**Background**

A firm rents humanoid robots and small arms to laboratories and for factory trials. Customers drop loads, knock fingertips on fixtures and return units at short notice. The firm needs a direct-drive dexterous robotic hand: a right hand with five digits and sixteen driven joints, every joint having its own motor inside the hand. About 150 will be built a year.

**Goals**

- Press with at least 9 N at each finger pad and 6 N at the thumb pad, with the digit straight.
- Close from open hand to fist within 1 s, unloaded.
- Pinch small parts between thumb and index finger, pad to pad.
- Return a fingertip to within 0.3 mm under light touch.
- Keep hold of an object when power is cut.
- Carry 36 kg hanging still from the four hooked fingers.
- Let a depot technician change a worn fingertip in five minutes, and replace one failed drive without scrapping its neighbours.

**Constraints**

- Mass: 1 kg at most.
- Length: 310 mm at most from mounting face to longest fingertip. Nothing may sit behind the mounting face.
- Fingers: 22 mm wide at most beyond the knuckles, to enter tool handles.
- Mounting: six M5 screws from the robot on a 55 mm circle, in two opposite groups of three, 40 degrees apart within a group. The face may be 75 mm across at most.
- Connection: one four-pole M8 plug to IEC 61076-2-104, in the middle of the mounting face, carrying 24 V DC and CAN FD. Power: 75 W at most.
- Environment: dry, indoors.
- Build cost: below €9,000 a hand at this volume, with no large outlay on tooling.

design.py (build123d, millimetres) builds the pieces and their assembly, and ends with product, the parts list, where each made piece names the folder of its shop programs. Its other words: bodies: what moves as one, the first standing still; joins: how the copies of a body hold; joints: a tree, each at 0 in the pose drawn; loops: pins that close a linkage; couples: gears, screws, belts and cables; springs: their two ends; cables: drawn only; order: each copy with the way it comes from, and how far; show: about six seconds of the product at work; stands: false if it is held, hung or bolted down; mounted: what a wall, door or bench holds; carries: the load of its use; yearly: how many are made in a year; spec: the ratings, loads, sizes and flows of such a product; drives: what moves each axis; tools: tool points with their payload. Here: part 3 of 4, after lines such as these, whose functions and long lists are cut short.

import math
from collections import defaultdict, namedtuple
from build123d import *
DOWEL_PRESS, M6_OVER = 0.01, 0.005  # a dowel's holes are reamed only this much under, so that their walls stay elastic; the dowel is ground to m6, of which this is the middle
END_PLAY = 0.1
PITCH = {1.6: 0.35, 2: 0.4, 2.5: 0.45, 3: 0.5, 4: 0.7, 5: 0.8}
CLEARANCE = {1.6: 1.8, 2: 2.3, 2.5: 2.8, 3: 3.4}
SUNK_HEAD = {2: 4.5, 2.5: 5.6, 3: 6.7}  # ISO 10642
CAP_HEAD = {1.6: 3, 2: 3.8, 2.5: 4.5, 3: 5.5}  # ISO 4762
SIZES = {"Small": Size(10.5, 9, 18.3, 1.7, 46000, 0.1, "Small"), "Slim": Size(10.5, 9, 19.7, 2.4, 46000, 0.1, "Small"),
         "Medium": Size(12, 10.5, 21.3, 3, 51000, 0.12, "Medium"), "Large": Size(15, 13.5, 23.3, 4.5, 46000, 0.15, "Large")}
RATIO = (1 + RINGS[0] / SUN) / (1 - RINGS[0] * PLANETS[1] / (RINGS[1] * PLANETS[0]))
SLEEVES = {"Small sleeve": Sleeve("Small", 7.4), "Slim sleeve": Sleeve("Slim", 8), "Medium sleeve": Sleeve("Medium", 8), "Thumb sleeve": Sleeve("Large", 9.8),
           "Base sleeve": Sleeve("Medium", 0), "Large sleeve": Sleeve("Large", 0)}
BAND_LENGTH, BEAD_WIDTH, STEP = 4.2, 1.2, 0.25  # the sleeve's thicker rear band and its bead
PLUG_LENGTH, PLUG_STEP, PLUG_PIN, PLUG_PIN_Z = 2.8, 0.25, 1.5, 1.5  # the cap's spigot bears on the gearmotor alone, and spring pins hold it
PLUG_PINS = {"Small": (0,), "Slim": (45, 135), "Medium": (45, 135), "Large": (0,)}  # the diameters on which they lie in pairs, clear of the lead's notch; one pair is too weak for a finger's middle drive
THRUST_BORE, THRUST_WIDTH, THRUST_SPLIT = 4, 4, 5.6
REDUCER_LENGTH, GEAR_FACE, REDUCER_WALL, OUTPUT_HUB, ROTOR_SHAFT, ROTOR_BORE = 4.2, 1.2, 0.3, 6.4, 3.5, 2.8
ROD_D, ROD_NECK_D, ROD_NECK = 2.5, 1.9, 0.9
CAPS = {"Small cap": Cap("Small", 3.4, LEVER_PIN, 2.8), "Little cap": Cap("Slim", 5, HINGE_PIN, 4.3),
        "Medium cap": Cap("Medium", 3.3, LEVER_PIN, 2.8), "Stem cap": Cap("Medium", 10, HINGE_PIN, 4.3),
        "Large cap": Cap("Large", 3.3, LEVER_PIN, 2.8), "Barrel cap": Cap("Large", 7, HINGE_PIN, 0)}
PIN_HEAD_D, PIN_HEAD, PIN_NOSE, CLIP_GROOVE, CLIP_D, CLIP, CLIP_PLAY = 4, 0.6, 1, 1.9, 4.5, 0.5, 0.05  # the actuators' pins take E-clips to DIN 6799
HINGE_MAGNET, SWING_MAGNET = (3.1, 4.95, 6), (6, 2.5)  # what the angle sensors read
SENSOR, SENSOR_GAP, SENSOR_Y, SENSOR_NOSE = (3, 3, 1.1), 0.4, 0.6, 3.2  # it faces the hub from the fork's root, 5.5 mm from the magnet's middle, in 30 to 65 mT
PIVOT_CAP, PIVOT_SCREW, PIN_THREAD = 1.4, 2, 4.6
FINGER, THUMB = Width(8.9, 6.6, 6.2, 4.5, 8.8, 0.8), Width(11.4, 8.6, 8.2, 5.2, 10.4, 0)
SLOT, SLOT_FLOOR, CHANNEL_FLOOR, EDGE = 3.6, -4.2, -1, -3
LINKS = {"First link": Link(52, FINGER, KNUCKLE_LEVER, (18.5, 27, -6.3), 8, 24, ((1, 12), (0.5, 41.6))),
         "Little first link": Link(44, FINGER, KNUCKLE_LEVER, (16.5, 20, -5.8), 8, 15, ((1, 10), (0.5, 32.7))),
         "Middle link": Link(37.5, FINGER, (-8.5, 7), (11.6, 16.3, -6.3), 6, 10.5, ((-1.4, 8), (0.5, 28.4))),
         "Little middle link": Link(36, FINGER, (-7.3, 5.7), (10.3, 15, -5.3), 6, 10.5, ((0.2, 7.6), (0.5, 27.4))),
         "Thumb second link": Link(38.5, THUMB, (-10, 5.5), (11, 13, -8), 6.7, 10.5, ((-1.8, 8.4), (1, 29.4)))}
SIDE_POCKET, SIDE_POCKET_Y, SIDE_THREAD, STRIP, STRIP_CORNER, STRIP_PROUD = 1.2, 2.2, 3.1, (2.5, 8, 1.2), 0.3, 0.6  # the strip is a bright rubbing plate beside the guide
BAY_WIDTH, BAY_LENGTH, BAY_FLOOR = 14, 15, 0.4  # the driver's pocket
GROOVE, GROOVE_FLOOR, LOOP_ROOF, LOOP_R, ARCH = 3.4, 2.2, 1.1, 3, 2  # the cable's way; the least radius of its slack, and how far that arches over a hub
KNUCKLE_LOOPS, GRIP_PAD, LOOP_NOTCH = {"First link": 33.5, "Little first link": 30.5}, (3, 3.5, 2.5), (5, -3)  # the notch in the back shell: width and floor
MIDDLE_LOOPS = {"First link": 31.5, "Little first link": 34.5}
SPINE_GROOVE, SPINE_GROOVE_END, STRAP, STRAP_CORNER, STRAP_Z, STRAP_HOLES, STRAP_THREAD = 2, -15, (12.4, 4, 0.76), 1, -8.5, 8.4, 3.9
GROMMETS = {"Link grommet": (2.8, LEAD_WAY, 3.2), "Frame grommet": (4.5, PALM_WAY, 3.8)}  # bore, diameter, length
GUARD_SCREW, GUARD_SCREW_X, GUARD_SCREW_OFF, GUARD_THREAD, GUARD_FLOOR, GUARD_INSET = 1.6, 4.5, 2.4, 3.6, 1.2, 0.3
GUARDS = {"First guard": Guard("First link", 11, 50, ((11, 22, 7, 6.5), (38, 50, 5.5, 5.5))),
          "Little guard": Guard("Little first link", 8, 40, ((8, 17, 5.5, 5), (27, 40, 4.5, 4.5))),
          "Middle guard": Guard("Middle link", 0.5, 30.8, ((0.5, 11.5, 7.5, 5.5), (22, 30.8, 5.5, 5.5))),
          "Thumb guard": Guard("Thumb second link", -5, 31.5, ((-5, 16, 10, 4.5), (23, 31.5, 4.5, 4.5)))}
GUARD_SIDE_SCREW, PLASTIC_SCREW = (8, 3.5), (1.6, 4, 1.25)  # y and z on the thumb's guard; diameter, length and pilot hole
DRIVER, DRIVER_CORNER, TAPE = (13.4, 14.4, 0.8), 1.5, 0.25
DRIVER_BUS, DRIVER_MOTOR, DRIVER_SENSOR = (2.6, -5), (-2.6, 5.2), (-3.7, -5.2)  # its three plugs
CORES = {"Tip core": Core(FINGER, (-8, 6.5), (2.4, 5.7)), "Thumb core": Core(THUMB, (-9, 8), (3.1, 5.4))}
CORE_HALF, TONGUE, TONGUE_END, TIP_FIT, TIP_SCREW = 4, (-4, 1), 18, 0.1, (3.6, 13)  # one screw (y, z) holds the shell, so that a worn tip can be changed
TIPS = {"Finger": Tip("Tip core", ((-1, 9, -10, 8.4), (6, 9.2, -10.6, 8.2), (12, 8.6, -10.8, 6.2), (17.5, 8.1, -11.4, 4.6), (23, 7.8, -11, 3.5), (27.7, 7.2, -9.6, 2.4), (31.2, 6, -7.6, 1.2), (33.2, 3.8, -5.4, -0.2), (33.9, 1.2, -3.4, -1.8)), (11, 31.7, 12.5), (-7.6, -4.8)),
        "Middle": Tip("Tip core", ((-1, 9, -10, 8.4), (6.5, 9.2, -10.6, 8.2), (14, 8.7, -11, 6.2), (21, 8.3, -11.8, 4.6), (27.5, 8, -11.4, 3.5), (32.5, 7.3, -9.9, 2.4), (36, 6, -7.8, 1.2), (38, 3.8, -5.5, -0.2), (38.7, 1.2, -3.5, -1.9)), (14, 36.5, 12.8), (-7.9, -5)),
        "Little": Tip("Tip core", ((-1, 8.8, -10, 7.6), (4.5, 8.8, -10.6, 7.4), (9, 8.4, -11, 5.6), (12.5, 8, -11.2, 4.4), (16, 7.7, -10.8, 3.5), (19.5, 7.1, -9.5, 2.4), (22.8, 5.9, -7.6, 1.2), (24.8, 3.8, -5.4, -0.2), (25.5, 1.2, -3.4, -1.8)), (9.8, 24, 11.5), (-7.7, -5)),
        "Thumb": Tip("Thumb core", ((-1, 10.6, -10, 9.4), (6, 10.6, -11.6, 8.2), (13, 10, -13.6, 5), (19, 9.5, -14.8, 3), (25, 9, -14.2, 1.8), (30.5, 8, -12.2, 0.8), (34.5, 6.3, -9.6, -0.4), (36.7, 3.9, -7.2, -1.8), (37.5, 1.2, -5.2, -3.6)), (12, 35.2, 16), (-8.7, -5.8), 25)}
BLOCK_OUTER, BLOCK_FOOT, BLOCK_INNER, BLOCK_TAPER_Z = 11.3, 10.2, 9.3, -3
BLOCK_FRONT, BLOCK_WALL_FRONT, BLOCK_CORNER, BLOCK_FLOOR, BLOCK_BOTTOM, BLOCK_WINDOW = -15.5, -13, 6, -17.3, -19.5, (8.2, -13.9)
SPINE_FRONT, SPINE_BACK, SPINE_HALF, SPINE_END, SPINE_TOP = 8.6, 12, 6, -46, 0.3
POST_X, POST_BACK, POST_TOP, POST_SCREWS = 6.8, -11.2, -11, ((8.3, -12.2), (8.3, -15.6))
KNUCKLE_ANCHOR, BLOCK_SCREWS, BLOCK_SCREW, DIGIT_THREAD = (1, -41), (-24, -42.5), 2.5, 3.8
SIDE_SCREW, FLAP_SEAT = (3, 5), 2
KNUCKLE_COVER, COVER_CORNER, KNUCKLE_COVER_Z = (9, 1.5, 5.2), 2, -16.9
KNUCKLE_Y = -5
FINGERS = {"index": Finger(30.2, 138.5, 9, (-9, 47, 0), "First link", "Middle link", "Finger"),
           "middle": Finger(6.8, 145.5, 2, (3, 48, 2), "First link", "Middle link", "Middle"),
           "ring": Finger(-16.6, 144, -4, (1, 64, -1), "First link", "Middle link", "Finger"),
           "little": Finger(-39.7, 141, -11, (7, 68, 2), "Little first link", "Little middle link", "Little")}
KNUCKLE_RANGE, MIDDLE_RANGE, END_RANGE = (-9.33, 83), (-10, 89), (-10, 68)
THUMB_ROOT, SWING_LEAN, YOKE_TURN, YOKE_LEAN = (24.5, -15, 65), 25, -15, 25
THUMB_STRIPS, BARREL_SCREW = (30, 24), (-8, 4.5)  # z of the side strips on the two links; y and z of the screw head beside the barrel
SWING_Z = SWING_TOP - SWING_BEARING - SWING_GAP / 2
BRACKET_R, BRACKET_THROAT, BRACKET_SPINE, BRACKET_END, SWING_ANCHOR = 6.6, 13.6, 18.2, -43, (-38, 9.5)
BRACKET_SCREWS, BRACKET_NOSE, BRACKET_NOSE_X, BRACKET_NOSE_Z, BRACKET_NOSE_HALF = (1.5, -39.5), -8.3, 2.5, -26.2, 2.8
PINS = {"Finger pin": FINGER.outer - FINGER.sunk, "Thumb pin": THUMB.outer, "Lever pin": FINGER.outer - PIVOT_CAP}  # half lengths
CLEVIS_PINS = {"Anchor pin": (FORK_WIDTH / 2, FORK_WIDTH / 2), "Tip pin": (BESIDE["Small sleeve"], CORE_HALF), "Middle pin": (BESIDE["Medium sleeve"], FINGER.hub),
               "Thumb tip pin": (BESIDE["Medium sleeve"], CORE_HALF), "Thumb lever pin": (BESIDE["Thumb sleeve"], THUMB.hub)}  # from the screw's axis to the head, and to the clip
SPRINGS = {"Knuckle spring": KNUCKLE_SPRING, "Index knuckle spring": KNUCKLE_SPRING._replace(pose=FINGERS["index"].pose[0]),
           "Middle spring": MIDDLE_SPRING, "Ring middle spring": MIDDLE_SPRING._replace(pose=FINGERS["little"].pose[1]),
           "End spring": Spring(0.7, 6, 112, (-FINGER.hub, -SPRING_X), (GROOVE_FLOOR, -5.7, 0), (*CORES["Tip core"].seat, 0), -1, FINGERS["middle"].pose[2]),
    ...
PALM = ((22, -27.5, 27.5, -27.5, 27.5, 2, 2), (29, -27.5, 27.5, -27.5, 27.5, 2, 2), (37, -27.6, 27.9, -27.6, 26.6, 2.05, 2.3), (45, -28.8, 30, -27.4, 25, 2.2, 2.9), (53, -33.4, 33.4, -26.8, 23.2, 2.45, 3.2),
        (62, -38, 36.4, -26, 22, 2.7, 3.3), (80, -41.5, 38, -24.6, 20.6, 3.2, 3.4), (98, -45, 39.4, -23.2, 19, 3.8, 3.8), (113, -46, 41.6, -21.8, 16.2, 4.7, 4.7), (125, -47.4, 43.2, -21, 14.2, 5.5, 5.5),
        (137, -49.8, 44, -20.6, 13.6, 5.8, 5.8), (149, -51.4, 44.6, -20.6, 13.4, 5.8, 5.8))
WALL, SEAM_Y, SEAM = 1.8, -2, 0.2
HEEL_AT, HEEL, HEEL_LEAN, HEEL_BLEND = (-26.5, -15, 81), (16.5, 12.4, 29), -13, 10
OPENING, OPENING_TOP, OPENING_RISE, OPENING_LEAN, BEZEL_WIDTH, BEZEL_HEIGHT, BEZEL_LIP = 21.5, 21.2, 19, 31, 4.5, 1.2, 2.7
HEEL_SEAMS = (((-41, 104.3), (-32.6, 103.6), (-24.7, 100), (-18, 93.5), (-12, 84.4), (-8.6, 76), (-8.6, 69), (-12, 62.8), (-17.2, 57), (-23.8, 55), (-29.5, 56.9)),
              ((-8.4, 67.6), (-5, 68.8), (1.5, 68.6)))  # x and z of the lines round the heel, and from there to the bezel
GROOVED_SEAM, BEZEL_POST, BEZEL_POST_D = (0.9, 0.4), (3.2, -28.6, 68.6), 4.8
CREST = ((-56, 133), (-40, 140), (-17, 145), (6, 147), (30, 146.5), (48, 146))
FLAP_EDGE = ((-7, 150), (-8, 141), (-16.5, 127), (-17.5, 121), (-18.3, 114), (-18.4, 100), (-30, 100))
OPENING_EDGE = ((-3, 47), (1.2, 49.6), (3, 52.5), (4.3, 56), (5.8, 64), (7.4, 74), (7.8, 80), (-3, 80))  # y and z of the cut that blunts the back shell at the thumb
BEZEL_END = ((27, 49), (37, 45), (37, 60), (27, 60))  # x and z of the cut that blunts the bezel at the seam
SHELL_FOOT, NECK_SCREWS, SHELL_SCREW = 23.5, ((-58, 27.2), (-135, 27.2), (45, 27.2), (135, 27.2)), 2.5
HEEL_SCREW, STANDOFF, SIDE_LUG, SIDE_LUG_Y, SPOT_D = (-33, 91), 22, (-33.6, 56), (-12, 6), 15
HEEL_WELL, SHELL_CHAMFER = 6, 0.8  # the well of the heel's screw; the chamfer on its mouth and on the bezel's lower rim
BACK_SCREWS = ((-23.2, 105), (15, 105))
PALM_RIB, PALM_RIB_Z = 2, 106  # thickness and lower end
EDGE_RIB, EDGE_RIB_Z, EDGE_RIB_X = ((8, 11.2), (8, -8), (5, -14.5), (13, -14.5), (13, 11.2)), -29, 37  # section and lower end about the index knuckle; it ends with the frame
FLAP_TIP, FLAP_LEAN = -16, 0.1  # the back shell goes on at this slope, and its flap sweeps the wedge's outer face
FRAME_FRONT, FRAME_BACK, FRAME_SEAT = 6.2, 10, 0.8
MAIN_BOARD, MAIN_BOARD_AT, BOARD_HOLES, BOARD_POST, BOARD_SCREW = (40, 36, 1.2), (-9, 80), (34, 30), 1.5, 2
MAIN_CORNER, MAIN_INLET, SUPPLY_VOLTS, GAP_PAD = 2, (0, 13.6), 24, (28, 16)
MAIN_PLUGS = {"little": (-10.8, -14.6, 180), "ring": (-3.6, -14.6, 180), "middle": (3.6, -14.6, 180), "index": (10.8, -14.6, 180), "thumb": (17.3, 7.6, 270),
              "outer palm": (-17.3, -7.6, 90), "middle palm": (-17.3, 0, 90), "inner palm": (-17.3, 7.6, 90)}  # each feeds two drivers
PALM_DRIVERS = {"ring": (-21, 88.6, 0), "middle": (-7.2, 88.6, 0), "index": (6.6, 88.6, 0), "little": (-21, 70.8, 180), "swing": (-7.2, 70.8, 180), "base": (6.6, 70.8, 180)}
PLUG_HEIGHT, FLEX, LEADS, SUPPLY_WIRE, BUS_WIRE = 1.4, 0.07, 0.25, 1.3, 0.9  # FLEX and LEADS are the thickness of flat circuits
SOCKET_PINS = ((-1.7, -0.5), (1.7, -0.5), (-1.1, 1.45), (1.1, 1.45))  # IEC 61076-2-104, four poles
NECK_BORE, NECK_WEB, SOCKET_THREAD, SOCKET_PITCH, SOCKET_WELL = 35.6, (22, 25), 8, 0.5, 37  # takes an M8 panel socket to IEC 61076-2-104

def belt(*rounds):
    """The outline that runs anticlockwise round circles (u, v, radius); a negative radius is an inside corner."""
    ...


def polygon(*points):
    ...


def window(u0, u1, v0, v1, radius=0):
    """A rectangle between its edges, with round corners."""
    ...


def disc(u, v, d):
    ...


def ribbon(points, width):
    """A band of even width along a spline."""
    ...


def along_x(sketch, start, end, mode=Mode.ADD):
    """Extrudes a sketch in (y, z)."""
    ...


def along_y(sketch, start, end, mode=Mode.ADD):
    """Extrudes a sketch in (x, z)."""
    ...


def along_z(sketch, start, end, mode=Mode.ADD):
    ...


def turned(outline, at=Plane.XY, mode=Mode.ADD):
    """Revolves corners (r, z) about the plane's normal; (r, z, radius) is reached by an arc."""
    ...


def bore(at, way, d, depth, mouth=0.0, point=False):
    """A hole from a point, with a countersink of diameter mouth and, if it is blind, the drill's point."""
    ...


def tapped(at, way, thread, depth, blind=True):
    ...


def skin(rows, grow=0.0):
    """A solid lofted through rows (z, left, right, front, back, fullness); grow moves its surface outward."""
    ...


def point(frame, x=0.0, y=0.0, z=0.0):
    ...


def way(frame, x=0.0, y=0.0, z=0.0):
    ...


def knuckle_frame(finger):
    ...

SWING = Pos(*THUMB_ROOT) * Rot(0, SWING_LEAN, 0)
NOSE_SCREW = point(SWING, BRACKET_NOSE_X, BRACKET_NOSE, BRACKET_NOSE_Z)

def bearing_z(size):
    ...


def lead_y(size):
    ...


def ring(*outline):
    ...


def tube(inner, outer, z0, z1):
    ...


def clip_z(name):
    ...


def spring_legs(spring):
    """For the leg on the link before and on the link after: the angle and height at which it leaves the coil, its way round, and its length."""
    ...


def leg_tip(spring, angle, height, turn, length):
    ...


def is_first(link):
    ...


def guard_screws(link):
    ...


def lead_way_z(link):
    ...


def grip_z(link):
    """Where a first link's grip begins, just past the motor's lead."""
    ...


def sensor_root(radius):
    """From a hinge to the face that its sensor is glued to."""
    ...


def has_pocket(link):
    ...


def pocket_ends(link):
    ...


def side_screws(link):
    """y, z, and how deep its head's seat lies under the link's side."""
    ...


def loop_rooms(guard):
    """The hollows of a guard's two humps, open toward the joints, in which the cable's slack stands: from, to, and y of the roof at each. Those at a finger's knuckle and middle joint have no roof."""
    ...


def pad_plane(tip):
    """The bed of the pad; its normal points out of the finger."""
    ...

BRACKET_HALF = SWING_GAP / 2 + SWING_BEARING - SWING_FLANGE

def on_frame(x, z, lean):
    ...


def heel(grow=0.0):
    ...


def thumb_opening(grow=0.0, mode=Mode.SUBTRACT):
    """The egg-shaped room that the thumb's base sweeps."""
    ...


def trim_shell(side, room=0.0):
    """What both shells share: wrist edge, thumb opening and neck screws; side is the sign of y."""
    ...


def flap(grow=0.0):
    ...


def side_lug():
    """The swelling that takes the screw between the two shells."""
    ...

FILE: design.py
def make_palm_shell():
    nose, heel_y = NOSE_SCREW, FRAME_FRONT - STANDOFF
    with BuildPart() as bezel:
        thumb_opening(BEZEL_WIDTH, Mode.ADD)
        add(skin(PALM[2:-2], BEZEL_HEIGHT), mode=Mode.INTERSECT)
    (width, depth), (px, py, pz) = GROOVED_SEAM, BEZEL_POST
    with BuildPart() as seams:
        thumb_opening(BEZEL_WIDTH + width, Mode.ADD)
        along_y(window(-70, 70, 0, 160), THUMB_ROOT[1], 40, Mode.SUBTRACT)
        for line in HEEL_SEAMS:
            along_y(ribbon(line, width), -40, 0)
        add([skin(PALM, -depth), heel(-depth)], mode=Mode.SUBTRACT)
    with BuildPart() as bosses:
        along_y(disc(*HEEL_SCREW, 9), -30, heel_y)
        along_y(disc(nose.X, nose.Z, SPOT_D + 2.4), -30, nose.Y)
        along_y(disc(*SIDE_LUG, 7.2), -20, SIDE_LUG_Y[0] + 1)
        add(skin(PALM, -0.6) + heel(-0.6), mode=Mode.INTERSECT)
    with BuildPart() as ribs:
        fingers = list(FINGERS.values())
        for pair in zip(fingers, fingers[1:]):
            x = sum(f.x + (PALM_RIB_Z - f.z) * math.tan(math.radians(f.fan)) for f in pair) / 2
            top = min(point(knuckle_frame(f), side * BLOCK_FOOT, 0, BLOCK_BOTTOM - 1).Z for f, side in zip(pair, (-1, 1)))
            along_y(on_frame(x, PALM_RIB_Z, sum(f.fan for f in pair) / 2) * window(-PALM_RIB / 2, PALM_RIB / 2, 0, top - PALM_RIB_Z), -30, FRAME_FRONT)
        index = Plane(knuckle_frame(FINGERS["index"]))
        extrude(index.offset(EDGE_RIB_Z) * polygon(*EDGE_RIB), amount=BLOCK_BOTTOM - 1 - EDGE_RIB_Z, dir=index.z_dir)
        along_y(window(EDGE_RIB_X, 60, 0, 160), -40, 40, Mode.SUBTRACT)
        extrude(Plane.XZ.offset(-FLAP_TIP) * flap(SEAM), amount=30, dir=(FLAP_LEAN, 1, 0), mode=Mode.SUBTRACT)
        add(skin(PALM, -0.6), mode=Mode.INTERSECT)
    with BuildPart() as spot:
        along_y(disc(nose.X, nose.Z, SPOT_D), -40, nose.Y - 2)
        thumb_opening(BEZEL_WIDTH / 2)
    with BuildPart() as shell:
        add([skin(PALM), heel()])
        fillet([e for e in shell.edges() if e.is_closed and PALM[1][0] < e.center().Z < PALM[-2][0]], HEEL_BLEND)
        add(seams.part, mode=Mode.SUBTRACT)
        add(bezel.part)
        along_y(side_lug(), SIDE_LUG_Y[0], 0)
        along_y(disc(nose.X, nose.Z, SPOT_D - 1), nose.Y - 2, THUMB_ROOT[1])
        add([skin([(PALM[0][0] - 1, *PALM[0][1:]), *PALM[1:]], -WALL), heel(-WALL)], mode=Mode.SUBTRACT)
        add(bosses.part)
        along_y(disc(nose.X, nose.Z, SPOT_D - 1), nose.Y - 2, nose.Y)
        along_y(disc(*SIDE_LUG, 7), SIDE_LUG_Y[0] + 0.5, 0)
        add(spot.part, mode=Mode.SUBTRACT)
        along_y(window(-70, 70, 0, 160), SEAM_Y - SEAM / 2, 40, Mode.SUBTRACT)
        along_y(flap(2 * WALL), FLAP_TIP - WALL, 0, Mode.SUBTRACT)  # blunts the inner edge
        add(ribs.part)
        along_y(flap(SEAM), -40, FLAP_TIP, Mode.SUBTRACT)
        for finger in FINGERS.values():
            along_y(on_frame(finger.x, finger.z, finger.fan) * window(-BLOCK_OUTER - 3, BLOCK_OUTER + 1.5, BLOCK_BOTTOM - 0.3, 30, 2), -40, 0, Mode.SUBTRACT)
        bracket = belt((0, 0, BRACKET_R + 0.3), (BRACKET_NOSE_X - 2, BRACKET_NOSE + 1.3, 1.3), (BRACKET_NOSE_X + 2.3, BRACKET_NOSE + 1.3, 1.3))
        for room, low in ((bracket, BRACKET_NOSE_Z - BRACKET_NOSE_HALF), (bracket & window(-10, 10, -BRACKET_R - 0.3, 10), SWING_Z - BRACKET_HALF)):
            extrude(Plane(SWING).offset(low - 0.3) * room, amount=SWING_Z + BRACKET_HALF - low + 0.6, dir=way(SWING, z=1), mode=Mode.SUBTRACT)
        along_y(polygon(*BEZEL_END), THUMB_ROOT[1], 0, Mode.SUBTRACT)
        along_y(on_frame(THUMB_ROOT[0], THUMB_ROOT[2], OPENING_LEAN) * belt((0, 0, OPENING - BEZEL_LIP), (0, OPENING_RISE, OPENING_TOP - BEZEL_LIP + 0.5)), -40, THUMB_ROOT[1], Mode.SUBTRACT)  # blunts the bezel's edge
        trim_shell(-1)
        along_y(disc(px, pz, BEZEL_POST_D), py, py + PLASTIC_SCREW[1] + 0.5)
        bore(BEZEL_POST, (0, 1, 0), PLASTIC_SCREW[2], PLASTIC_SCREW[1] + 0.5)
        bore((nose.X, nose.Y - 2, nose.Z), (0, 1, 0), CLEARANCE[SHELL_SCREW], 3, SUNK_HEAD[SHELL_SCREW])
        bore((HEEL_SCREW[0], heel_y, HEEL_SCREW[1]), (0, -1, 0), CLEARANCE[SHELL_SCREW], 20)
        bore((HEEL_SCREW[0], heel_y - 2, HEEL_SCREW[1]), (0, -1, 0), HEEL_WELL, 20)
        bore((SIDE_LUG[0], 0, SIDE_LUG[1]), (0, -1, 0), 2.5, 30)
        bore((SIDE_LUG[0], SEAM_Y - 4.5, SIDE_LUG[1]), (0, -1, 0), 4.6, 30)
        rim = [e for e in shell.edges() if abs((e @ 0.5 - Vector(THUMB_ROOT)).length - OPENING) < 0.01 and (e @ 0.5).X > THUMB_ROOT[0]]
        chamfer(max(rim, key=lambda e: math.hypot((e @ 0.5).X, (e @ 0.5).Y)), SHELL_CHAMFER)
        mouth = [e for e in shell.edges() if abs(math.dist(((e @ 0.5).X, (e @ 0.5).Z), HEEL_SCREW) - HEEL_WELL / 2) < 0.01 and e.is_closed]
        chamfer(min(mouth, key=lambda e: e.center().Y), SHELL_CHAMFER)
    return shell.part


def make_back_shell():
    first, little = FINGERS["index"], FINGERS["little"]
    index = knuckle_frame(first)
    with BuildPart() as bosses:
        for x, z in BACK_SCREWS:
            along_y(disc(x, z, 8), FRAME_BACK, 30)
        along_y(side_lug(), 0, 30)
        add(skin(PALM, -0.6), mode=Mode.INTERSECT)
    with BuildPart() as front:
        along_y(window(-70, 70, 0, 160), -40, SEAM_Y + SEAM / 2)
        along_y(flap(), -40, 0, Mode.SUBTRACT)
        along_x(polygon(*FLAP_EDGE, (-30, 150)), 0, 60)
    with BuildPart() as shell:
        add(skin(PALM))
        add(skin([(PALM[0][0] - 1, *PALM[0][1:]), *PALM[1:-1], (PALM[-1][0] + 1, *PALM[-1][1:])], -WALL), mode=Mode.SUBTRACT)
        add(bosses.part)
        along_y(side_lug(), SEAM_Y - 1, SIDE_LUG_Y[1])
        add(front.part, mode=Mode.SUBTRACT)
        along_y(Face(Wire([Edge.make_spline([Vector(*p) for p in CREST]), *Wire.make_polygon([Vector(*p) for p in (CREST[-1], (CREST[-1][0], 160), (CREST[0][0], 160), CREST[0])], close=False).edges()])), -40, 40, Mode.SUBTRACT)
        along_y(on_frame(little.x, little.z, little.fan) * window(-30, 0, BLOCK_BOTTOM - 0.3, 30, 2), -40, KNUCKLE_Y + SPINE_BACK + 0.3, Mode.SUBTRACT)
        along_y(on_frame(first.x, first.z, first.fan) * polygon((0, BLOCK_BOTTOM - 0.3), (BLOCK_FOOT + 0.1, BLOCK_BOTTOM - 0.3), (BLOCK_OUTER + 0.1, BLOCK_TAPER_Z), (BLOCK_OUTER + 0.1, 12), (0, 12)), -40, KNUCKLE_Y + SPINE_BACK, Mode.SUBTRACT)
        for finger in FINGERS.values():
            along_y(on_frame(finger.x, finger.z, finger.fan) * window(-LOOP_NOTCH[0] / 2, LOOP_NOTCH[0] / 2, LOOP_NOTCH[1], 20, 2), 0, 40, Mode.SUBTRACT)
        trim_shell(1, 1.3)
        along_x(polygon(*OPENING_EDGE), THUMB_ROOT[0], 60, Mode.SUBTRACT)
        for x, z in BACK_SCREWS:
            bore((x, FRAME_BACK, z), (0, 1, 0), CLEARANCE[SHELL_SCREW], 20)
            bore((x, FRAME_BACK + 2.4, z), (0, 1, 0), CAP_HEAD[SHELL_SCREW] + 0.7, 20)
        bore((SIDE_LUG[0], SEAM_Y, SIDE_LUG[1]), (0, 1, 0), 1.8, 6)
        bore(point(index, BLOCK_OUTER + FLAP_SEAT, *SIDE_SCREW), way(index, -1), CLEARANCE[2], 4, SUNK_HEAD[2])
        bore(point(index, BLOCK_OUTER + FLAP_SEAT, *SIDE_SCREW), way(index, 1), SUNK_HEAD[2] + 0.1, 4)
    return shell.part


# ================================================================ boards and bought parts
def make_driver_board():
    with BuildPart() as board:
        along_z(window(-DRIVER[0] / 2, DRIVER[0] / 2, -DRIVER[1] / 2, DRIVER[1] / 2, DRIVER_CORNER), 0, DRIVER[2])
    return board.part


def make_main_board():
    width, height, thick = MAIN_BOARD
    with BuildPart() as board:
        along_z(window(-width / 2, width / 2, -height / 2, height / 2, MAIN_CORNER), 0, thick)
        with GridLocations(*BOARD_HOLES, 2, 2):
            Hole(1.1)
    return board.part


def make_side_strip():
    width, length, thick = STRIP
    with BuildPart() as strip:
        along_z(window(-width / 2, width / 2, -length / 2, length / 2, STRIP_CORNER), 0, thick)
    return strip.part


def make_sheet(width, height, thick, corner):
    with BuildPart() as sheet:
        along_z(window(-width / 2, width / 2, -height / 2, height / 2, corner), 0, thick)
    return sheet.part


def make_hinge_magnet():
    inner, outer, length = HINGE_MAGNET
    return tube(inner, outer, -length / 2, length / 2)


def make_swing_magnet():
    return tube(0, SWING_MAGNET[0], -SWING_MAGNET[1], 0)


def make_grommet(name):
    inner, outer, length = GROMMETS[name]
    return tube(inner, outer, 0, length)


def make_sensor():
    """The chip on the end of its tail; z = 0 is the face that is glued."""
    with BuildPart() as sensor:
        Box(*SENSOR, align=(Align.CENTER, Align.CENTER, Align.MIN))
    return sensor.part


def make_clip():
    with BuildPart() as clip:
        along_z(disc(0, 0, CLIP_D) - disc(0, 0, CLIP_GROOVE), 0, CLIP)
        along_z(polygon((0, -0.8), (0.8, -0.8), (CLIP_D / 2, -1.3), (CLIP_D / 2, 1.3), (0.8, 0.8), (0, 0.8)), 0, CLIP, Mode.SUBTRACT)
    return clip.part


def make_socket():
    """M8 panel socket, four poles; z = 0 is the back of its hexagon."""
    with BuildPart() as socket:
        with BuildSketch():
            RegularPolygon(5, 6, major_radius=False)
        extrude(amount=-2.5)
        along_z(disc(0, 0, SOCKET_THREAD), -9.5, 5)
        along_z(disc(0, 0, 6), -9.5, -3, Mode.SUBTRACT)
        for x, y in SOCKET_PINS:
            along_z(disc(x, y, 1), -8.5, 6.5)
    return socket.part


def make_standoff():
    with BuildPart() as standoff:
        with BuildSketch():
            RegularPolygon(2.5, 6, major_radius=False)
        extrude(amount=STANDOFF)
        along_z(disc(0, 0, SHELL_SCREW), -4, 0)
        tapped((0, 0, STANDOFF), (0, 0, -1), SHELL_SCREW, 7)
    return standoff.part


def make_screw(name):
    """ISO4762, ISO10642, FORMING or TAPPING, by its catalogue name."""
    kind, size = name.split()
    d, length = map(float, size.lstrip("M").split("x"))
    tip = [(0, -length), (0.38 * d, -length), (d / 2, 0.12 * d - length)]
    with BuildPart() as screw:
        if kind == "ISO10642":
            turned([*tip, (d / 2, -0.62 * d), (1.12 * d, 0), (0, 0)])
            top, key = 0, 0.65 * d
        elif kind != "TAPPING":
            turned([*tip, (d / 2, 0), (CAP_HEAD[d] / 2, 0), (CAP_HEAD[d] / 2, 0.9 * d), (CAP_HEAD[d] / 2 - 0.1 * d, d), (0, d)])
            top, key = d, max(0.8 * d, 1.5)
        else:
            turned([(0, -length), (0.2, -length), (d / 2, 0.8 * d - length), (d / 2, 0), (2.1, 0), (2.1, 1), (1.4, 1.8), (0, 1.8)])
            top, key = 1.8, 1.5
        with BuildSketch(Plane.XY.offset(top)):
            RegularPolygon(key / 2, 6, major_radius=False)
        extrude(amount=-0.45 * d, mode=Mode.SUBTRACT)
    return screw.part


def make_dowel(name):
    """A dowel to ISO 8734, or a spring pin to ISO 8752, whose slit isn't drawn."""
    d, length = map(float, name.split()[1].split("x"))
    inner, r = (0.3 * d, d / 2) if "8752" in name else (0, (d + M6_OVER) / 2)
    return ring((inner, 0), (0.4 * d, 0), (r, 0.1 * d), (r, length - 0.1 * d), (0.4 * d, length), (inner, length))


# ================================================================ where each copy lies, what holds it, and how it goes in
PLACES, BODIES = defaultdict(list), defaultdict(list, palm=[])
JOINS, JOINTS, LOOPS, COUPLES, DRIVES, ORDER, CABLES, TOOLS, WOUND = ([] for _ in range(9))
HARDWARE = {"Pivot screw": "ISO10642 M2x5", "Guard screw": "ISO4762 M1.6x4", "Side screw": "ISO4762 M1.6x2.5", "Fairing screw": "ISO4762 M1.6x8", "Frame screw": "ISO10642 M2.5x6",
            "Rim screw": "ISO10642 M2.5x16", "Nose screw": "ISO10642 M2.5x5", "Neck screw": "ISO10642 M3x8", "Tab screw": "ISO10642 M2x6", "Tip screw": "ISO10642 M2x6", "Shell screw": "ISO4762 M2.5x6",
            "Board screw": "ISO4762 M2x5", "Flap screw": "ISO10642 M2x4", "Lug screw": "TAPPING 2.2x9.5", "Plastic screw": "FORMING {}x{}".format(*PLASTIC_SCREW),
            "Crank dowel": "ISO8734 2.5x6", "Hinge dowel": "ISO8734 3x22", "Wrist dowel": "ISO8734 3x16", "Wrist screw": "ISO4762 M2.5x12", "Cross pin": "ISO8752 2x10", "Spring pin": "ISO8752 1.5x4"}
ACROSS = Rot(0, 90, 0)  # lays a turned piece along the hinge


def place(piece, frame, body):
    PLACES[piece].append(frame)
    BODIES[body].append(copy := f"{piece}-{len(PLACES[piece])}")
    return copy


def put(copies, frame=None, x=0.0, y=0.0, z=0.0, travel=30):
    step = {"put": [copies] if isinstance(copies, str) else copies}
    return step | {"from": way(frame, x, y, z), "travel": travel} if frame else step


def screw(piece, frame, body):
    return put(place(piece, frame, body), frame, z=1, travel=16)


def pin_length(piece):
    return float(HARDWARE[piece].split("x")[1])


def dowel(piece, frame, body, *holders, travel=30):
    """A dowel or spring pin pressed in along the frame's z, centred on it."""
    copy = place(piece, frame * Pos(0, 0, -pin_length(piece) / 2), body)
    JOINS.extend([copy, holder, "press"] for holder in holders)
    return put(copy, frame, z=1, travel=travel)


def spring_pin(frame, proud, body, *holders):
    """A spring pin that stands so far out of the face that the frame lies on."""
    return dowel("Spring pin", frame * Pos(0, 0, proud - pin_length("Spring pin") / 2), body, *holders, travel=8)


def clevis_pin(piece, frame, body, turn=90):
    """A pin that goes in against the frame's z, and its clip, which opens toward the angle turn."""
    clip = frame * Pos(0, 0, clip_z(piece) - CLIP - 0.03) * Rot(0, 0, turn)
    return [put(place(piece, frame, body), frame, z=1, travel=sum(CLEVIS_PINS[piece]) + 4), put(place("Clip", clip, body), clip, x=-1, travel=10)]


def glued(piece, frame, body, holder):
    JOINS.append([copy := place(piece, frame, body), holder, "glue"])
    return put(copy, frame, z=1, travel=12)


def bush(piece, frame, body, holder):
    JOINS.append([copy := place(piece, frame, body), holder, "press"])
    return put(copy, frame, z=1, travel=10)


def spring(piece, joint, pose, before, after):
    """A torsion spring on its arbor; the joint's frame is in line with the link before."""
    coil = SPRINGS[piece]
    frame = joint * Rot((pose - coil.pose) / 2, 0, 0) * Pos(coil.ends[0] - END_PLAY, 0, 0) * ACROSS
    copy, tips = place(piece, frame, after), [point(frame, *leg_tip(coil, *leg)) for leg in spring_legs(coil)]
    WOUND.append({"copy": copy, "from": [before, tips[0]], "to": [after, tips[1]]})
    return put(copy, joint, x=-1 if piece != "Swing spring" else 1, travel=25)


def on(body, frame, *points):
    """Points of a cable's way, given in a frame that a body carries."""
    return [[body, point(frame, *p)] for p in points]


def cable(d, *legs):
    CABLES.append({"d": d, "finish": "black rubber", "through": sum(legs, [])})


def plug(body, board, at, *onward):
    """A cable's end on a plug of a driver board, and its way on from there."""
    return on(body, board * Pos(*at[:2], DRIVER[2] + PLUG_HEIGHT), (0, 0, 0), *onward)


def motor_lead(joint, frame, cap_name):
    """From the motor's boss, which lies in the notch of its cap."""
    cap = CAPS[cap_name]
    return on(f"{joint} case", frame, *((0, lead_y(SIZES[cap.size]), cap.reach + z) for z in (0, -0.4)))


def driver_board(frame, body, holder):
    """A driver on the tape that insulates it, takes its heat and lets it be peeled off; the frame lies under the board."""
    tape, board = place("Driver tape", frame * Pos(0, 0, -TAPE), body), place("Driver board", frame, body)
    JOINS.extend([[tape, holder, "glue"], [board, tape, "glue"]])
    return [put(copy, frame, z=1, travel=10) for copy in (tape, board)]


def grommet(piece, frame, body, holder):
    return glued(piece, frame * Rot(-90, 0, 0), body, holder)


def link_board(link, frame):
    return frame * Pos(0, BAY_FLOOR + TAPE, link.bay + BAY_LENGTH / 2) * Rot(-90, 0, 0)


def palm_board(name):
    x, z, turn = PALM_DRIVERS[name]
    return Pos(x, FRAME_FRONT - TAPE, z) * Rot(90, 0, 0) * Rot(0, 0, turn)


MAIN = Pos(MAIN_BOARD_AT[0], FRAME_BACK + BOARD_POST, MAIN_BOARD_AT[1]) * Rot(-90, 0, 0)
HERE, GROOVE_Y = Location(), GROOVE_FLOOR + 1.2


def main_plug(name, *onward):
    return on("palm", MAIN * Pos(*MAIN_PLUGS[name][:2], MAIN_BOARD[2] + PLUG_HEIGHT), (0, 0, 0), *onward)


def sensor_frame(link, frame):
    return frame * Pos(0, SENSOR_Y, link.length - sensor_root(link.width.lug))


def wire_link(link, frame, body, lead):
    """The leads of a link's own motor and sensor, to the driver in its back."""
    board, low, edge = link_board(link, frame), lead_way_z(link), SENSOR[1] / 2
    if is_first(link):
        onward = [(0, 1.9, low - 0.2), *((0, GROOVE_FLOOR + LEADS / 2, z) for z in (low + 1.2, grip_z(link), link.bay + 0.5))]
    else:
        onward = [(-0.2, 2.3, low - 0.1), (-0.6, GROOVE_Y - 0.5, low + 1.7)]
    cable(LEADS, lead, on(body, frame, (0, -2, low - 0.8 if is_first(link) else min(low - 0.4, link.lever[1] + 2)), (0, 0.6, low - 0.8), *onward), plug(body, board, DRIVER_MOTOR))
    cable(FLEX, on(body, sensor_frame(link, frame), (0, edge, 0.5), (0, edge + 0.5, 0.3), (-0.2, edge + 0.7, -0.8)), on(body, frame, (-0.6, GROOVE_Y - 0.5, link.bay + BAY_LENGTH - 0.5)), plug(body, board, DRIVER_SENSOR))


def ramp(body, frame, width, foot, toward):
    """The two arcs of LOOP_R by which a flexible circuit rises from a link's groove, at z = foot, to its arch."""
    rise = width.lug + ARCH - GROOVE_Y
    turn = math.acos(1 - rise / 2 / LOOP_R)
    arc = [(LOOP_R * (1 - math.cos(turn * k / 2)), LOOP_R * math.sin(turn * k / 2)) for k in range(3)]
    return on(body, frame, *((0.3, GROOVE_Y + y, foot + toward * z) for y, z in arc + [(rise - y, 2 * arc[2][1] - z) for y, z in arc[1::-1]]))


def into_link(guard, frame, body):
    """The digit's flexible circuit, from its arch down through a guard's hump to the driver."""
    link, foot = LINKS[guard.link], loop_rooms(guard)[0][1] + 0.5
    return ramp(body, frame, link.width, foot, -1)[::-1] + on(body, frame, (0.8, GROOVE_Y, link.bay + 6.5)) + plug(body, link_board(link, frame), DRIVER_BUS)


def over_hub(body, frame, width, bend):
    """The arch of slack that a flexible circuit makes round a joint; the frame lies on the joint, in line with the link before."""
    r = width.lug + ARCH
    return on(body, frame, *((0.3, r * math.cos(math.radians(a)), r * math.sin(math.radians(a))) for a in (0, bend / 2, bend)))


BLOCK_GRIP_Y, LINK_GRIP_Y = SPINE_BACK - SPINE_GROOVE + FLEX / 2, GROOVE_FLOOR + LEADS + FLEX / 2  # in the link the circuit lies on the motor's lead


def service_loop(before, after, bend, length):
    """A free loop over a joint, from (y, z) on the part before to (y, z) on the link after, in the frame of the part before: three arcs of one radius, which its length sets."""
    turn = Rot(bend, 0, 0)
    start, end = Vector(0, *before), point(turn, 0, *after)
    flat, full, r = -0.5, 0.8, LOOP_R
    for _ in range(24):
        lift = (flat + full) / 2  # in radians, of the middle arc's centre, as seen from the first's
        for _ in range(6):
            first, last = start + Vector(0, r, 0), end + way(turn, y=1) * r
            span = last - first
            r = span.length / 4 / math.cos(lift)
        middle = (first + last) / 2 + Vector(0, span.Z, -span.Y) * math.tan(lift) / 2
        points, ends = [start], (start, (first + middle) / 2, (middle + last) / 2, end)
        for centre, a, b, sense, steps in zip((first, middle, last), ends, ends[1:], (-1, 1, -1), (4, 10, 6)):
            low, high = (math.atan2(p.Z - centre.Z, p.Y - centre.Y) for p in (a, b))
            sweep = sense * (sense * (high - low) % math.tau)
            points += [centre + Vector(0, math.cos(low + sweep * k / steps), math.sin(low + sweep * k / steps)) * r for k in range(1, steps + 1)]
        long = sum((b - a).length for a, b in zip(points, points[1:])) > length
        flat, full = (flat, lift) if long else (lift, full)
    return points


def bushes(frame, half, body, holder):
    """A hub's two bushes, and the ring magnet that lies between them."""
    return [glued("Hinge magnet", frame * ACROSS, body, holder) | {"travel": 20}, *(bush("Hinge bush", frame * Rot(0, 90 * side, 0) * Pos(0, 0, half), body, holder) for side in (1, -1))]


def capped_pin(frame, body, pin="Finger pin", cap="Pivot cap"):
    """A hinge pin with a cap and a screw at each end."""
    steps = [put(place(pin, frame * ACROSS, body), frame, x=1)]
    for side in (1, -1):
        at = frame * Rot(0, 90 * side, 0) * Pos(0, 0, PINS[pin])
        steps += [put(place(cap, at, body), at, z=1, travel=10), screw("Pivot screw", at * Pos(0, 0, PIVOT_CAP), body)]
    return steps


def axis(name, on, moves, frame, limits, pose):
    JOINTS.append({"name": name, "type": "hinge", "on": on, "moves": moves, "at": frame.position, "axis": way(frame, x=1), "range": [limits[0] - pose, limits[1] - pose]})


def actuator(name, sleeve_name, cap_name, rod_name, guide_name, rear, eye, hinge, on, moves, torques, speed):
    """One actuator between its two pins, built aside as a group; gives its frame."""
    cap, beside = CAPS[cap_name], SLEEVES[sleeve_name].guide
    kind, size, length = cap.size, SIZES[cap.size], (eye - rear).length
    frame = Location(Plane(rear, x_dir=hinge, z_dir=eye - rear))
    start, along = frame * Pos(0, 0, cap.reach), way(frame, z=1)
    motor, gears, thrust = (start * Pos(0, 0, z) for z in (PLUG_LENGTH, bearing_z(size) - REDUCER_LENGTH, bearing_z(size)))
    case, spin, drive, slide, runner = (f"{name} {part}" for part in ("case", "rotor", "nut", "rod", "guide"))
    sleeve, lid = place(sleeve_name, start, case), place(cap_name, frame, case)
    stator, rotor, gear = place(f"{kind} stator", motor, case), place(f"{kind} rotor", motor, spin), place(f"{kind} ring gear", gears, drive)
    outer, inner = place(f"{size.bearing} outer ring", thrust, case), place(f"{size.bearing} inner ring", thrust, drive)
    nut, collar = place("Drive nut", thrust, drive), place("Collar", thrust * Pos(0, 0, THRUST_WIDTH), drive)
    shim, push_rod = place(f"{size.bearing} shim", thrust * Pos(0, 0, THRUST_WIDTH), case), place(rod_name, frame * Pos(0, 0, length), slide)
    # Nothing is glued or turned: the stack slides into the sleeve, and comes out again when the spring pins are driven through.
    steps = [put(nut), put([outer, inner], frame, z=1, travel=8), put(collar, frame, z=1, travel=8), put([stator, rotor, gear], frame, z=-1, travel=8),
             put(shim, frame, z=1, travel=8), put(sleeve, frame, z=1), put(lid, frame, z=-1, travel=8),
             *(spring_pin(start * Pos(0, 0, PLUG_PIN_Z) * Rot(0, 0, angle + turn) * ACROSS * Pos(0, 0, size.d / 2 + STEP), 0, case, sleeve, lid) for angle in PLUG_PINS[kind] for turn in (0, 180)), put(push_rod, frame, z=1)]
    JOINTS.extend([{"name": f"{name} swivel", "type": "hinge", "on": on, "moves": case, "at": rear, "axis": hinge},
                   {"name": f"{name} stroke", "type": "slide", "on": case, "moves": slide, "at": eye, "axis": along},
                   {"name": f"{name} nut", "type": "hinge", "on": case, "moves": drive, "at": thrust.position, "axis": along},
                   {"name": f"{name} rotor", "type": "hinge", "on": case, "moves": spin, "at": motor.position, "axis": along}])
    LOOPS.append({"between": [slide, moves], "at": eye, "axis": hinge})
    if beside:
        guide = frame * Pos(beside, 0, length)
        steps += [bush("Guide bush", start * Pos(beside, 0, size.length), case, sleeve), put(place(guide_name, guide, runner), frame, z=1, travel=35)]
        JOINTS.append({"name": runner, "type": "slide", "on": case, "moves": runner, "at": guide.position, "axis": along})
        LOOPS.append({"between": [runner, moves], "at": guide.position, "axis": hinge})
    if not cap.throat:
        steps.append(put(place("Thumb barrel", frame * Rot(0, -90, 0), case), frame, z=-1, travel=12))
    ORDER.append({"group": f"{name} actuator", "steps": steps})
    COUPLES.extend([{"follows": f"{name} nut", "drive": f"{name} stroke", "ratio": -360 / PITCH[ROD_D], "between": [nut, push_rod]},
                    {"follows": f"{name} rotor", "drive": f"{name} nut", "ratio": RATIO, "between": [rotor, gear], "unit": True}])
    DRIVES.append({"joint": name, "by": [stator, rotor], "rated": torques[0], "peak": torques[1], "speed": speed})
    return frame


def strip_on_edge(frame, y, z):
    """Where the side strip lies on a thumb link."""
    return frame * Pos((THUMB.inner + THUMB.outer) / 2, y, z) * Rot(90, 0, 0)


def dress(name, frame, body):
    """A link with its bushes, board, sensor, strip and side screws; gives the link's copy and the steps."""
    link = LINKS[name]
    copy, w, (start, end) = place(name, frame, body), link.width, pocket_ends(link)
    middle = (start + min([end, *(z - GUARD_SCREW for _, z in link.screws if z > start)])) / 2
    strip = frame * Pos(w.outer - SIDE_POCKET, EDGE - STRIP_PROUD + STRIP[0] / 2, middle) * ACROSS * Rot(0, 0, 90) if has_pocket(link) else strip_on_edge(frame, EDGE, THUMB_STRIPS[1])
    return copy, [put(copy), *bushes(frame, w.outer if is_first(link) else w.hub, body, copy), *driver_board(link_board(link, frame), body, copy),
                  glued("Angle sensor", sensor_frame(link, frame), body, copy), glued("Side strip", strip, body, copy),
                  *(screw("Side screw", frame * Pos(w.outer - depth, y, z) * ACROSS, body) for y, z, depth in side_screws(link))]


def grip(piece, frame, pad, body):
    """A strap or guard with the pad that is stuck under it; the pad's frame lies on the flexible circuit."""
    copy, rubber = place(piece, frame, body), place("Grip pad", pad, body)
    JOINS.append([rubber, copy, "glue"])
    ORDER.append({"group": f"{copy} with pad", "steps": [put(copy), put(rubber, pad, z=-1, travel=6)]})
    return f"@{copy} with pad"

def close_link(guard_name, frame, body, holder):
    """Once the leads are through and plugged in: the slit grommet, and the guard."""
    link = LINKS[GUARDS[guard_name].link]
    pad = frame * Pos(0, LINK_GRIP_Y + FLEX / 2, grip_z(link) + GRIP_PAD[1] / 2) * Rot(-90, 0, 0)
    guard = grip(guard_name, frame, pad, body) if is_first(link) else place(guard_name, frame, body)
    return [grommet("Link grommet", frame * Pos(0, CHANNEL_FLOOR, lead_way_z(link)), body, holder), put(guard, frame, y=1, travel=10),
            *(screw("Guard screw", frame * Pos(x, link.width.lug + GUARD_FLOOR, z) * Rot(-90, 0, 0), body) for x, z in guard_screws(link))]


def last_joint(digit, tip_name, joint, pose, rod_frame, link_body, newtons):
    """The tip on the end of a digit; gives the steps."""
    tip, body, frame = TIPS[tip_name], f"{digit} tip", joint * Rot(pose, 0, 0)
    core = CORES[tip.core]
    coil, lever_pin, hinge_pin = ("Thumb end spring", "Thumb tip pin", ("Thumb pin", "Thumb cap")) if core.width is THUMB else ("End spring", "Tip pin", ())
    copy = place(tip.core, frame, body)
    ORDER.append({"group": f"{digit} core", "steps": [put(copy), *bushes(frame, core.width.hub, body, copy), spring(coil, joint, pose, link_body, body)]})
    shell, pad = place(f"{tip_name} tip shell", frame, body), place(f"{tip_name} pad", frame * Location(pad_plane(tip)), body)
    JOINS.append([pad, shell, "overmould"])  # on primer, and cured at 70 C, which takes longer than the mould's usual cycle
    ORDER.append({"group": f"{digit} tip shell", "steps": [put(shell), put(pad, frame * Location(pad_plane(tip)), z=1, travel=10)]})
    TOOLS.append({"on": pad, "at": point(frame, 0, tip.rows[5][2], tip.rows[5][0]), "payload_kg": round(newtons / 9.81, 2)})
    return [put(f"@{digit} core", rod_frame, z=1), *capped_pin(frame, link_body, *hinge_pin), *clevis_pin(lever_pin, frame * Pos(0, *core.lever) * ACROSS, body),
            put(f"@{digit} tip shell", frame, z=1), screw("Tip screw", frame * Pos(0, *TIP_SCREW) * Rot(-90, 0, 0), body)]


SWING_LOOP = ((14, 1.5, 84), (9, -4, 86), (4, -7, 81), (4.5, -7, 74))  # the slack of the thumb's cables, in the palm
FINGER_WAYS = {"index": ((3.5, 102), (12, 111), (23, 116)), "middle": ((-3.5, 102), (0.5, 110), (4.5, 120)), "ring": ((-12, 102), (-13, 110), (-14, 120)), "little": ((-19, 102), (-22, 111), (-31, 117))}


def build_finger(digit, finger):
    first, middle, core = LINKS[finger.first], LINKS[finger.middle], CORES[TIPS[finger.tip].core]
    little = finger.tip == "Little"
    base = knuckle_frame(finger)
    one = base * Rot(finger.pose[0], 0, 0)
    second = one * Pos(0, 0, first.length)
    two = second * Rot(finger.pose[1], 0, 0)
    third = two * Pos(0, 0, middle.length)
    three = third * Rot(finger.pose[2], 0, 0)
    bodies, hinge = ["palm", f"{digit} first link", f"{digit} middle link", f"{digit} tip"], way(base, x=1)
    names = [f"{digit} {joint}" for joint in ("knuckle", "middle joint", "end joint")]
    for k, (frame, limits) in enumerate(zip((one, two, three), (KNUCKLE_RANGE, MIDDLE_RANGE, END_RANGE))):
        axis(names[k], bodies[k], bodies[k + 1], frame, limits, finger.pose[k])
    pins = [base * Pos(0, *KNUCKLE_ANCHOR), one * Pos(0, *first.lever), two * Pos(0, *middle.lever), three * Pos(0, *core.lever)]
    parts = [("Large sleeve", "Large cap", "Knuckle rod", None, (1.3, 1.42)),
             ("Slim sleeve", "Little cap", "Little rod", "Little guide", (0.59, 0.65)) if little else ("Medium sleeve", "Stem cap", "Long rod", "Long guide", (0.76, 0.85)),
             ("Small sleeve", "Small cap", "Short rod", "Short guide", (0.4, 0.6))]
    drives = [actuator(names[k], *pieces, pins[k].position, pins[k + 1].position, hinge if k else -hinge, bodies[k], bodies[k + 1], torques, 125) for k, (*pieces, torques) in enumerate(parts)]
    guard = "Little guard" if little else "First guard"
    first_copy, steps = dress(finger.first, one, bodies[1])
    middle_copy, middle_steps = dress(finger.middle, two, bodies[2])
    ORDER.append({"group": f"{digit} middle", "steps": [*middle_steps, spring("Middle spring" if digit in ("index", "middle") else "Ring middle spring", second, finger.pose[1], *bodies[1:3])]})
    block, cover = place("Knuckle block", base, "palm"), place("Knuckle cover", base * Pos(0, BLOCK_FRONT, KNUCKLE_COVER_Z) * Rot(90, 0, 0), "palm")
    JOINS.append([cover, block, "glue"])
    sensor = base * Pos(0, sensor_root(FINGER.lug), -SENSOR[1] / 2) * Rot(90, 0, 0)
    ORDER.append({"group": f"{digit} block", "steps": [put(block), glued("Angle sensor", sensor, "palm", block),
                                                       *(screw("Side screw", base * Pos(x, BLOCK_WALL_FRONT, z) * Rot(90, 0, 0), "palm") for x, z in POST_SCREWS)]})
    steps += [spring("Index knuckle spring" if digit == "index" else "Knuckle spring", base, finger.pose[0], *bodies[:2]),
              put(f"@{names[1]} actuator", one, y=-1), put(f"@{names[0]} actuator", one, y=-0.4, z=-1), *capped_pin(pins[1], bodies[1], "Lever pin"),
              put(f"@{digit} middle", drives[1], z=1), *capped_pin(two, bodies[1]), put(f"@{names[2]} actuator", two, y=-1, z=1),
              *clevis_pin("Middle pin", pins[2] * ACROSS, bodies[2]), *last_joint(digit, finger.tip, third, finger.pose[2], drives[2], bodies[2], 10),
              *close_link(guard, one, bodies[1], first_copy), *close_link("Middle guard", two, bodies[2], middle_copy),
              put(f"@{digit} block", drives[0], z=-1, travel=60), dowel("Hinge dowel", base * ACROSS, "palm", block), *clevis_pin("Anchor pin", pins[0] * ACROSS, "palm", 180), put(cover, base, y=-1, travel=8)]
    strap = base * Pos(0, SPINE_BACK, STRAP_Z) * Rot(-90, 0, 0)
    steps += [put(grip("Grip strap", strap, strap * Pos(0, 0, FLEX - SPINE_GROOVE), "palm"), strap, z=1, travel=10),
              *(screw("Guard screw", strap * Pos(s * STRAP_HOLES / 2, 0, STRAP[2]), "palm") for s in (1, -1))]
    ORDER.append({"group": f"{digit} finger", "steps": steps})

    behind, driver, gripped = FRAME_BACK + 0.4, palm_board(digit), grip_z(first) + GRIP_PAD[1]
    loop = service_loop((BLOCK_GRIP_Y, STRAP_Z + GRIP_PAD[1] / 2), (LINK_GRIP_Y, grip_z(first)), finger.pose[0], KNUCKLE_LOOPS[finger.first])
    cable(FLEX, main_plug(digit, (0, -3.6, 0)), on("palm", HERE, *((x, behind + lift, z) for (x, z), lift in zip(FINGER_WAYS[digit], (0.8, 3, 0)))),
          on("palm", base, (0, behind - KNUCKLE_Y, -17), (0, 15.1, -14.8), (0, 13.6, -13.2), (0, 11.2, -12), (0, BLOCK_GRIP_Y, STRAP_Z - GRIP_PAD[1] / 2), *loop[:len(loop) // 2]),
          on(bodies[1], base, *loop[len(loop) // 2:]), on(bodies[1], one, (0, LINK_GRIP_Y, gripped), (0.8, GROOVE_Y, first.bay + 6.5)), plug(bodies[1], link_board(first, one), DRIVER_BUS))
    feet = loop_rooms(GUARDS[guard])[1][0] - 0.5 - first.length, loop_rooms(GUARDS["Middle guard"])[0][1] + 0.5
    loop = service_loop(*((GROOVE_Y, z) for z in feet), finger.pose[1], MIDDLE_LOOPS[finger.first])
    cable(FLEX, plug(bodies[1], link_board(first, one), DRIVER_BUS), on(bodies[1], second, *loop[:len(loop) // 2]), on(bodies[2], second, *loop[len(loop) // 2:]),
          on(bodies[2], two, (0.8, GROOVE_Y, middle.bay + 6.5)), plug(bodies[2], link_board(middle, two), DRIVER_BUS))
    wire_link(first, one, bodies[1], motor_lead(names[1], drives[1], parts[1][1]))
    wire_link(middle, two, bodies[2], motor_lead(names[2], drives[2], parts[2][1]))
    past = on("palm", HERE, (-28.5, 1, 88), (-27.5, 2, 72)) * little
    cable(LEADS, motor_lead(names[0], drives[0], parts[0][1]), on("palm", base, (0, -4.5, -41), (finger.fan / -5, -2, SPINE_END - 2)), past, plug("palm", driver, DRIVER_MOTOR, (3, -1, 0.8) if little else (0, 1, 1.5))[::-1])
    rib = sensor_root(FINGER.lug) - 0.4
    cable(FLEX, on("palm", base, (0, rib, -SENSOR[1]), (0, rib, -8), (2.6, rib + 0.6, -12), (3.6, SPINE_FRONT - 0.9, BLOCK_FLOOR + 2), (4, SPINE_FRONT - 0.7, BLOCK_BOTTOM - 1), (4.8, SPINE_FRONT - 0.6, -28),
                   (5.2, SPINE_FRONT - 1, -40), (3.5, SPINE_FRONT - 2, SPINE_END - 1)), past[:1], plug("palm", driver, DRIVER_SENSOR, (0, -3 if little else 3, 1.2))[::-1])
